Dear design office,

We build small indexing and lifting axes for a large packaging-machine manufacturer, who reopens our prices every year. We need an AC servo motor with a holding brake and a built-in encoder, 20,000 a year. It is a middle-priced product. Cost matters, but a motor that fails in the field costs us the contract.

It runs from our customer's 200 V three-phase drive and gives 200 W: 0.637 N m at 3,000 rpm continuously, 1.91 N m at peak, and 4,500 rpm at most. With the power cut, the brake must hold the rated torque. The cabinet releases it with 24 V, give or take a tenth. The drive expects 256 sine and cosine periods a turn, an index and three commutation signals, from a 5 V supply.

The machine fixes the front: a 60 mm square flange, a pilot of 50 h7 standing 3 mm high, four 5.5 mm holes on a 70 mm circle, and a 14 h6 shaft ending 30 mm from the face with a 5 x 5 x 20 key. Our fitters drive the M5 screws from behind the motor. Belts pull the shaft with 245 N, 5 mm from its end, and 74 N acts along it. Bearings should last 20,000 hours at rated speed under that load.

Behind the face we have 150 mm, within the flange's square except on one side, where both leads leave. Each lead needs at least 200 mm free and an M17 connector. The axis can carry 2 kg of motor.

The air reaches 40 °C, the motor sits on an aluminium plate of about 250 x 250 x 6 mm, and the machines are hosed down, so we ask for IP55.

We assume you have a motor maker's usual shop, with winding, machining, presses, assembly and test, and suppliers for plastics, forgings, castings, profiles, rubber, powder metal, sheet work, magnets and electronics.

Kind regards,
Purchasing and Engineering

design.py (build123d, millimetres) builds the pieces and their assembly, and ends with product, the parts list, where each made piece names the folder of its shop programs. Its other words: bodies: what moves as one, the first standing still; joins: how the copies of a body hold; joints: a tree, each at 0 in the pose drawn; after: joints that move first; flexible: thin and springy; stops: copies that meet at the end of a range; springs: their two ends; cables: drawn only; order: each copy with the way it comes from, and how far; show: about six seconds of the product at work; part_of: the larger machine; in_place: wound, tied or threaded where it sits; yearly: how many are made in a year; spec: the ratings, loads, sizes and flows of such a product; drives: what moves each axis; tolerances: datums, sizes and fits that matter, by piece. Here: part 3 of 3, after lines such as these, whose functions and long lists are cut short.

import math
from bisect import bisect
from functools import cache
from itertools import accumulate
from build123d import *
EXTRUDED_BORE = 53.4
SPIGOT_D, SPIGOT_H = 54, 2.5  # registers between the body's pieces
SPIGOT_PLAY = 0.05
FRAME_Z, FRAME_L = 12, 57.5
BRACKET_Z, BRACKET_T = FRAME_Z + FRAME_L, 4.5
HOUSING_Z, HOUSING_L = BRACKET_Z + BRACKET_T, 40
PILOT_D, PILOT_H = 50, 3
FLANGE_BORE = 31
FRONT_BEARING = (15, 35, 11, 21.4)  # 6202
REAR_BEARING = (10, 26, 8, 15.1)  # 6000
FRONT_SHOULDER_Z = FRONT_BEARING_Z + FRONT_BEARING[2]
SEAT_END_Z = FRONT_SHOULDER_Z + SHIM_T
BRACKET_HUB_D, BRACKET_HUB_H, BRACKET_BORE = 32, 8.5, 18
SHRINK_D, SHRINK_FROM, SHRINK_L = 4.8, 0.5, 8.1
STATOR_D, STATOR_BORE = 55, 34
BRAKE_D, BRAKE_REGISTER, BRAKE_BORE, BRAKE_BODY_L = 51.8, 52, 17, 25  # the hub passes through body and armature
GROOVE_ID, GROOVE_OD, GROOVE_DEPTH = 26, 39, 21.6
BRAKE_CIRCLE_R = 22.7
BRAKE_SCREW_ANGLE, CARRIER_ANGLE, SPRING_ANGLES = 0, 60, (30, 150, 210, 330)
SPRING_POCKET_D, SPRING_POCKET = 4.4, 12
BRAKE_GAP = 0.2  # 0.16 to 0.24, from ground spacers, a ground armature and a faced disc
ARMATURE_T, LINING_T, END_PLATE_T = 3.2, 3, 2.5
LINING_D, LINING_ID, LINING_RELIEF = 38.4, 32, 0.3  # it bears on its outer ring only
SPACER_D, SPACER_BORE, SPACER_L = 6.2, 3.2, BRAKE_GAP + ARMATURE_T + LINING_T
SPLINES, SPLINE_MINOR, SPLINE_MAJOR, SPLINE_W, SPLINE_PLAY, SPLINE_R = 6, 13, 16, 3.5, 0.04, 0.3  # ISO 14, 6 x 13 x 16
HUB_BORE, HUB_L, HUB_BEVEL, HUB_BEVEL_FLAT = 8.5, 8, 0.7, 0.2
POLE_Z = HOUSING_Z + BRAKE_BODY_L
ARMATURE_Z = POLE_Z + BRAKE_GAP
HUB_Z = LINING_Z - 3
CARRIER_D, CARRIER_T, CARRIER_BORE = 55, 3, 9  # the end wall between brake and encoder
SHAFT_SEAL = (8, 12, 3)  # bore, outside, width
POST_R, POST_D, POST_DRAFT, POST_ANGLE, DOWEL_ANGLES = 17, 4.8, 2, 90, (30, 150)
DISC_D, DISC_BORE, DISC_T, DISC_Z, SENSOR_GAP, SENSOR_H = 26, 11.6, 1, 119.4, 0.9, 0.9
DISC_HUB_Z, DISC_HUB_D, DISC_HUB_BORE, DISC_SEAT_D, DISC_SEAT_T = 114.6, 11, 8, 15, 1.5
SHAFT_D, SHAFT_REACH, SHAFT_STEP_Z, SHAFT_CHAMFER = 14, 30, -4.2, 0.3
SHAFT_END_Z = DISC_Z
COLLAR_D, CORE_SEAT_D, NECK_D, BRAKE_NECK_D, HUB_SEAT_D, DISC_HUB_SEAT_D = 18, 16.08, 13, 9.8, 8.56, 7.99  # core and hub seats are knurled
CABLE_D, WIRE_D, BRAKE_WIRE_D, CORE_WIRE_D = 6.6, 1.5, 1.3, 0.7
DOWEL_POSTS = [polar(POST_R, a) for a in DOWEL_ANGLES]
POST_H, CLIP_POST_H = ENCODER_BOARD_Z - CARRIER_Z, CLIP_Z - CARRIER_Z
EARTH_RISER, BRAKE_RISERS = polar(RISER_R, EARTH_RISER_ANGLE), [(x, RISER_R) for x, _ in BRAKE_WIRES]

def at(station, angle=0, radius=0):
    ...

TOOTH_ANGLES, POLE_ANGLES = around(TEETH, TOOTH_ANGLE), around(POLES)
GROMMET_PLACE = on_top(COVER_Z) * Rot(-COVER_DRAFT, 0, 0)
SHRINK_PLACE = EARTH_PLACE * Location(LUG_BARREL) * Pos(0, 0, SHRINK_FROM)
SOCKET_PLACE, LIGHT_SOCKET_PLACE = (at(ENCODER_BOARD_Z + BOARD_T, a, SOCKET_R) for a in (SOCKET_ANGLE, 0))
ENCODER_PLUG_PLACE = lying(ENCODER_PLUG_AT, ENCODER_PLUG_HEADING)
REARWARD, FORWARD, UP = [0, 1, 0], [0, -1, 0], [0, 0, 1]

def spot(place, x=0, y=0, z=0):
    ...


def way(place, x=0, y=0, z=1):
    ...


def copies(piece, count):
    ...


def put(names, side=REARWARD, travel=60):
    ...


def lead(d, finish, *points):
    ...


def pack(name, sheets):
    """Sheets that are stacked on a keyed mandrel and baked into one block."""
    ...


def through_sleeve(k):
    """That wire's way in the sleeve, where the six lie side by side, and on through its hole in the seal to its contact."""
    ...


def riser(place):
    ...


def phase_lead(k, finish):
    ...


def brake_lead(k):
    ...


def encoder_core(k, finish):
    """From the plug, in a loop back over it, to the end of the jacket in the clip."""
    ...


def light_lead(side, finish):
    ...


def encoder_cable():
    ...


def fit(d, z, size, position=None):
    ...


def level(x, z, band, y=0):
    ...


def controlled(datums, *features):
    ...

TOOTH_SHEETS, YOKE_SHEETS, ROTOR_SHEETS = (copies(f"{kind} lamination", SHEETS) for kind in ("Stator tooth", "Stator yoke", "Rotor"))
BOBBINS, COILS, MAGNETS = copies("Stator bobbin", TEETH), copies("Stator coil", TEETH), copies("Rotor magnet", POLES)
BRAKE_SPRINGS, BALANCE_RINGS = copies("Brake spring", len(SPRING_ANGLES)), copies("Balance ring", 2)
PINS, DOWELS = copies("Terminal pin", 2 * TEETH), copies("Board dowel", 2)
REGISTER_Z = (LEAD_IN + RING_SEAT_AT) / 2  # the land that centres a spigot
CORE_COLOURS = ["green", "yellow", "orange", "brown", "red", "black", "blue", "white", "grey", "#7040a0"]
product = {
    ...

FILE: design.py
    "joins": [
        # The three packs are bonded by their baking varnish and the teeth into the yoke by the potting resin; the warmed frame is shrunk onto the yoke
        *[[a, b, "glue"] for stack in (TOOTH_SHEETS, YOKE_SHEETS, ROTOR_SHEETS) for a, b in zip(stack, stack[1:])],
        *[[a, b, "glue"] for a, b in zip(TOOTH_SHEETS, YOKE_SHEETS)],
        *[[sheet, "Frame-1", "press"] for sheet in YOKE_SHEETS],
        *[[a, b, "linked"] for a, b in zip(COILS, BOBBINS)],
        *[[pin, other, how] for k, pin in enumerate(PINS) for other, how in ((BOBBINS[k // 2], "press"), (COILS[k // 2], "solder"), ("Connection board-1", "solder"))],
        *[[name, "Stator potting-1", "glue"] for name in (*COILS, "Connection board-1")],
        *[[name, "Shaft-1", "press"] for name in (*ROTOR_SHEETS, *BALANCE_RINGS, "Brake hub-1", "Front bearing inner-1", "Rear bearing inner-1", "Output key-1")],
        *[[name, other, "glue"] for name in MAGNETS for other in (BALANCE_RINGS[0], "Magnet wrap-1")],
        *[[f"{place} retaining ring-1", "Shaft-1", "snap"] for place in ("Front", "Rear")],
        ["Brake coil-1", "Brake bobbin-1", "linked"], *[["Brake potting-1", other, "glue"] for other in ("Brake coil-1", "Brake magnet body-1")],
        ["Power bush-1", "Frame-1", "glue"], ["Brake bush-1", "Brake housing-1", "glue"],  # sealant under their plates; the barbs hold them in
        *[[name, "Encoder carrier-1", "press"] for name in ("Shaft seal-1", *DOWELS)],
        ["Encoder light-1", "Encoder carrier-1", "glue"], ["Encoder disc-1", "Encoder hub-1", "glue"],
        *[[f"{kind} socket-1", "Encoder board-1", "solder"] for kind in ("Board", "Light")],
        *[[f"{kind} plug-1", f"{kind} socket-1", "press"] for kind in ("Board", "Light")],
        ["Shrink sleeve-1", "Earth terminal-1", "crimp"],  # shrunk on by heat
        *[["Sleeve tape-1", other, "glue"] for other in ("Lead sleeve-1", "Power bush-1")],
    ],
    "joints": [
        {"name": "brake", "type": "slide", "on": "frame", "moves": "armature", "at": spot(at(ARMATURE_Z)), "axis": FORWARD, "range": [0, BRAKE_GAP]},
        {"name": "shaft", "type": "hinge", "on": "frame", "moves": "rotor", "at": spot(at(0)), "axis": FORWARD, "after": {"brake": BRAKE_GAP}},
    ],
    "stops": [
        {"joint": "brake", "at": 0, "between": ["Brake armature-1", "Friction disc-1"]},
        {"joint": "brake", "at": BRAKE_GAP, "between": ["Brake armature-1", "Brake magnet body-1"]},
    ],
    # The springs press with 100 N, so the two faces hold 1.2 N m at a friction of 0.35; the hot coil at 21.6 V pulls 159 N across the widest new gap, and releases until wear has opened it to 0.33
    "springs": [{"copy": name, "from": ["frame", spot(at(POLE_Z - SPRING_POCKET, a, BRAKE_CIRCLE_R))], "to": ["armature", spot(at(ARMATURE_Z, a, BRAKE_CIRCLE_R))]}
                for name, a in zip(BRAKE_SPRINGS, SPRING_ANGLES)],

    "drives": [{"joint": "shaft", "by": [TOOTH_SHEETS[0], MAGNETS[0]], "rated": 0.637, "peak": 1.91, "speed": 27000, "brake": True}],
    # Supply rails, all from the servo drive's cabinet, which holds their fuses and the motor's overload protection:
    #   U, V, W: 200 V three-phase, 1.1 A rated and 3.3 A peak; 0.5 mm2 wires from the power connector to the connection board, which joins the coils in star.
    #   Earth: green and yellow wire from the power connector to its own screw on the frame.
    #   Brake: 24 V, 0.29 A, from the cabinet's relay with its surge suppressor, by two wires in the same sleeve. A stop cuts the phases and this relay.
    #   Encoder: 5 V, 0.1 A from the drive; ten cores (supply pair, sine pair, cosine pair, index, U, V, W) from the signal connector to the board's plug.
    #   The light under the disc is fed and regulated by the sensor, through two wires and a plug of its own.
    #   Phase and brake leads are anchored in their pottings, and each wire is gripped by the power connector's seal. The clip holds the encoder cable's jacket.
    "cables": [
        *[phase_lead(k, f"{colour} plastic") for k, colour in enumerate(("red", "white", "blue"))],
        lead(WIRE_D, "#7d9a2a plastic", *[(spot(SHRINK_PLACE, z=z), way(SHRINK_PLACE)) for z in (1, SHRINK_L)], *riser(EARTH_RISER), *through_sleeve(0)),
        brake_lead(0),
        brake_lead(1),
        *[encoder_core(k, f"{colour} plastic") for k, colour in enumerate(CORE_COLOURS)],
        light_lead(-1, "red plastic"),
        light_lead(1, "black plastic"),
        encoder_cable(),
    ],
    "order": [
        put("Frame-1", UP),
        {"group": "stator", "steps": [
            pack("tooth pack", TOOTH_SHEETS),
            put("@tooth pack"),
            *[step for k, a in enumerate(TOOTH_ANGLES) for step in (
                {"group": f"pole {k + 1}", "steps": [put(BOBBINS[k]), put(PINS[2 * k:2 * k + 2], travel=6), {"put": [COILS[k]], "in_place": "wound"}]},
                put(f"@pole {k + 1}", way(at(0, a), 1, 0, 0), 15))],
            pack("yoke pack", YOKE_SHEETS),
            put("@yoke pack", FORWARD, 42),
            put("Connection board-1", travel=10),
            {"put": ["Stator potting-1"], "in_place": "poured"},
        ]},
        put("@stator"),
        put("Power bush-1", UP, 15),
        put("Register O-ring-1", FORWARD, 10),
        put("Bracket O-ring-1", travel=10),
        {"group": "rotor and flange", "steps": [
            put("Shaft-1"),
            put(BALANCE_RINGS[0], travel=105),
            pack("rotor pack", ROTOR_SHEETS),
            put("@rotor pack", travel=105),
            *[put(name, way(at(0, a), 1, 0, 0), 10) for name, a in zip(MAGNETS, POLE_ANGLES)],
            put(BALANCE_RINGS[1], travel=75),
            {"put": ["Magnet wrap-1"], "in_place": "wound"},
            put(["Rear bearing inner-1", "Rear bearing outer-1"], travel=65),
            put("Rear retaining ring-1"),
            put("Brake hub-1", travel=25),
            put("Front flange-1", FORWARD),
            put("Bearing shim-1", FORWARD),
            put(["Front bearing inner-1", "Front bearing outer-1"], FORWARD),
            put("Front retaining ring-1", FORWARD),
            put("Bearing plate-1", FORWARD),
            put(copies("Plate screw, thread lock", 3), FORWARD, 15),
        ]},
        put("@rotor and flange", FORWARD, 120),
        put("Wave washer-1"),
        put("Rear bracket-1", travel=65),
        put(copies("Tie screw", 4), travel=75),
        {"group": "brake magnet", "steps": [
            put("Brake magnet body-1"),
            {"group": "brake winding", "steps": [put("Brake bobbin-1"), {"put": ["Brake coil-1"], "in_place": "wound"}]},
            put("@brake winding", travel=25),
            {"put": ["Brake potting-1"], "in_place": "poured"},
        ]},
        # The brake is stacked in place, so that the hub centres the disc before the springs clamp it
        put("@brake magnet"),
        put(BRAKE_SPRINGS, travel=20),
        put("Brake armature-1", travel=25),
        put(copies("Brake spacer", 3), travel=15),
        put("Friction disc-1", travel=25),
        put("Brake end plate-1", travel=25),
        put(copies("Brake screw, thread lock", 3), travel=45),
        {"group": "housing", "steps": [put("Brake housing-1"), put("Register O-ring-2", FORWARD, 10)]},
        put("@housing"),
        put("Brake bush-1", UP, 15),
        {"group": "end wall", "steps": [put("Encoder carrier-1"), put("Shaft seal-1", FORWARD, 10), put(DOWELS, travel=10), put("Encoder light-1", travel=10)]},
        put("@end wall", travel=20),
        put(copies("Carrier screw, thread lock", 3), travel=55),  # tightened to 0.4 N m, as the carrier rests on its rim alone
        {"group": "code wheel", "steps": [put("Encoder hub-1"), put("Encoder disc-1", travel=10)]},
        put("@code wheel", travel=15),
        {"group": "encoder electronics", "steps": [put("Encoder board-1"), put(["Board socket-1", "Light socket-1"], travel=10)]},
        put("@encoder electronics", travel=15),
        put(copies("Board screw, thread lock", 3), travel=15),
        put("Light plug-1", way(LIGHT_SOCKET_PLACE, 1, 0, 0), 6),
        put("Encoder screw, thread lock-1", travel=15),  # with the brake open and the rotor locked by direct current, the hub is turned to the edge of U, and then clamped
        put("Cover gasket-1", travel=25),
        # Grommet and clip come threaded on the cable; the cover goes on last, over the grommet
        put("Board plug-1", way(SOCKET_PLACE, 1, 0, 0), 6),
        put("Cable clip-1", travel=15),
        put("Encoder grommet-1", travel=25),
        put("Clip screw, thread lock-1", travel=15),
        put("Encoder cover-1", way(GROMMET_PLACE, 0, 1, 0), 25),
        put(copies("Compression limiter", 4), travel=25),
        put(copies("Cover screw", 4)),  # tightened to 0.6 N m, which their sleeves bear
        {"group": "earth lead", "steps": [put("Earth terminal-1", UP), put("Shrink sleeve-1", way(SHRINK_PLACE), 10)]},
        put("@earth lead", UP, 25),
        put("Earth washer-1", UP, 15),
        put("Earth screw-1", UP, 15),
        put("Lead sleeve-1", UP, 110),  # slid over the six wires while straight, and bent afterwards
        {"put": ["Sleeve tape-1"], "in_place": "wound"},
        put(["Power connector-1", "Power connector cage-1", "Power connector seal-1"], REARWARD, 60),
        put(["Encoder connector-1", "Encoder connector cage-1", "Encoder connector seal-1"], way(ENCODER_PLUG_PLACE), 40),
        put("Output key-1", [1, 0, 0], 10),
    ],
    "show": [
        {"move": {"brake": BRAKE_GAP}, "seconds": 0.5},
        {"move": {"shaft": 1080}, "seconds": 2.5},
        {"move": {"shaft": 900}, "seconds": 0.8},
        {"move": {"shaft": 990}, "seconds": 0.6},
        {"move": {"shaft": 720}, "seconds": 1.1},
        {"move": {"brake": 0}, "seconds": 0.5},
    ],
    "part_of": "machine axis with its servo drive",
    # The lengths from the front bearing to disc and board hold the sensor's gap at 0.9 +- 0.4; spacers, armature and friction disc hold the brake's
    "tolerances": {
        "Front flange": controlled([(SPIGOT_D / 2 + 2, FRAME_Z), ((SPIGOT_D - SPIGOT_PLAY) / 2, FRAME_Z + SPIGOT_H / 2)],
            fit(SPIGOT_D - SPIGOT_PLAY, FRAME_Z + SPIGOT_H / 2, "js7"), fit(PILOT_D, -PILOT_H / 2, "h7", 0.03), fit(FRONT_BEARING[1], FRONT_SHOULDER_Z / 2, "H7", 0.03),
            level(FLANGE_BORE / 2 + 1, SEAT_END_Z, 0.03), level(PILOT_D / 2 + 2, 0, 0.05)),
        "Frame": controlled([(SPIGOT_D / 2 + 1, 0), (STATOR_D / 2, FRAME_L / 2)],
            fit(STATOR_D, FRAME_L / 2, "H7"), fit(STATOR_D, FRAME_L - REGISTER_Z, "H7"), fit(SPIGOT_D, REGISTER_Z, "H7", 0.03), level(STATOR_D / 2 + 1, FRAME_L, 0.05)),
        "Rear bracket": controlled([(STATOR_D / 2 + 1, 0), ((STATOR_D - SPIGOT_PLAY) / 2, -SPIGOT_H / 2)],
            fit(STATOR_D - SPIGOT_PLAY, -SPIGOT_H / 2, "js7"), fit(REAR_BEARING[1], -BRACKET_HUB_H / 2, "H7", 0.03), fit(SPIGOT_D - SPIGOT_PLAY, BRACKET_T + SPIGOT_H / 2, "js7", 0.03),
            fit(BRAKE_REGISTER, BRACKET_T + SPIGOT_H / 2, "H8", 0.05), level(SPIGOT_D / 2 + 1, BRACKET_T, 0.03)),
        "Brake housing": controlled([(SPIGOT_D / 2 + 1, 0), (SPIGOT_D / 2, REGISTER_Z)],
            fit(SPIGOT_D, REGISTER_Z, "H7"), fit(CARRIER_D, HOUSING_L - CARRIER_T / 2, "H7", 0.03), level((EXTRUDED_BORE + CARRIER_D) / 4, HOUSING_L - CARRIER_T, 0.05)),
        "Encoder carrier": controlled([(EXTRUDED_BORE / 2, 0), ((CARRIER_D - SPIGOT_PLAY) / 2, CARRIER_T / 2)],
            fit(CARRIER_D - SPIGOT_PLAY, CARRIER_T / 2, "js7"), fit(SHAFT_SEAL[1], 0, "H8", 0.05), level(POST_D / 2 - 0.5, POST_H, 0.05, POST_R),
            *[{"at": [*p, POST_H - 1], "size": "H7", "position": 0.05} for p in DOWEL_POSTS]),
        "Shaft": controlled([(-(COLLAR_D + FRONT_BEARING[0]) / 4, FRONT_SHOULDER_Z), (-FRONT_BEARING[0] / 2, FRONT_SHOULDER_Z / 2)],
            fit(SHAFT_D, -SHAFT_REACH / 2, "h6", 0.02), fit(FRONT_BEARING[0], FRONT_SHOULDER_Z / 2, [0, 0.009]), fit(REAR_BEARING[0], BRACKET_Z - 4, [0, 0.007], 0.02),  # tight in the bearings
            fit(DISC_HUB_SEAT_D, DISC_HUB_Z, "js5", 0.01), level(DISC_HUB_SEAT_D / 2 - 1, SHAFT_END_Z, 0.05), level((BRAKE_NECK_D + HUB_SEAT_D) / 4, HUB_Z, 0.1)),
        "Encoder hub": controlled([(DISC_HUB_BORE / 2 - 1, SHAFT_END_Z - DISC_HUB_Z), (DISC_HUB_BORE / 2, DISC_SEAT_T)],
            fit(DISC_HUB_BORE, DISC_SEAT_T, "H6"), level(DISC_SEAT_D / 2 - 1, DISC_Z - DISC_HUB_Z, 0.03)),
        "Brake hub": controlled([(SPLINE_MINOR / 2 - 1, 0), (HUB_BORE / 2, HUB_L / 2)], fit(HUB_BORE, HUB_L / 2, "H7")),
        "Brake magnet body": controlled([(GROOVE_ID / 2, 0), (BRAKE_D / 2, SPIGOT_H)],
            {"at": [-BRAKE_D / 2, 0, SPIGOT_H], "size": "js10"}, level(GROOVE_ID / 2 - 1, BRAKE_BODY_L, 0.03)),
        "Brake spacer": controlled([(SPACER_D / 2 - 0.5, 0)], level(SPACER_D / 2 - 0.5, SPACER_L, 0.01)),
        "Brake armature": controlled([(GROOVE_ID / 2, 0)], level(GROOVE_ID / 2, ARMATURE_T, 0.01)),
        "Friction disc": controlled([(LINING_ID / 2 + 1, 0)], level(LINING_ID / 2 + 1, LINING_T, 0.02)),
    },
    "spec": {
        "grams": 1500, "volts": 200, "watts": 200, "ip": 55, "rpm": 4500,
        "mates": [["Front flange-1", "PCD 70"]],
        "loads": [{"on": "Shaft-1", "newtons": 245, "way": [0, 0, -1], "at": spot(at(5 - SHAFT_REACH))}, {"on": "Shaft-1", "newtons": 74, "way": REARWARD, "at": spot(at(-SHAFT_REACH))},
                  {"joint": "shaft", "newton_metres": 1.91}],
    },
}
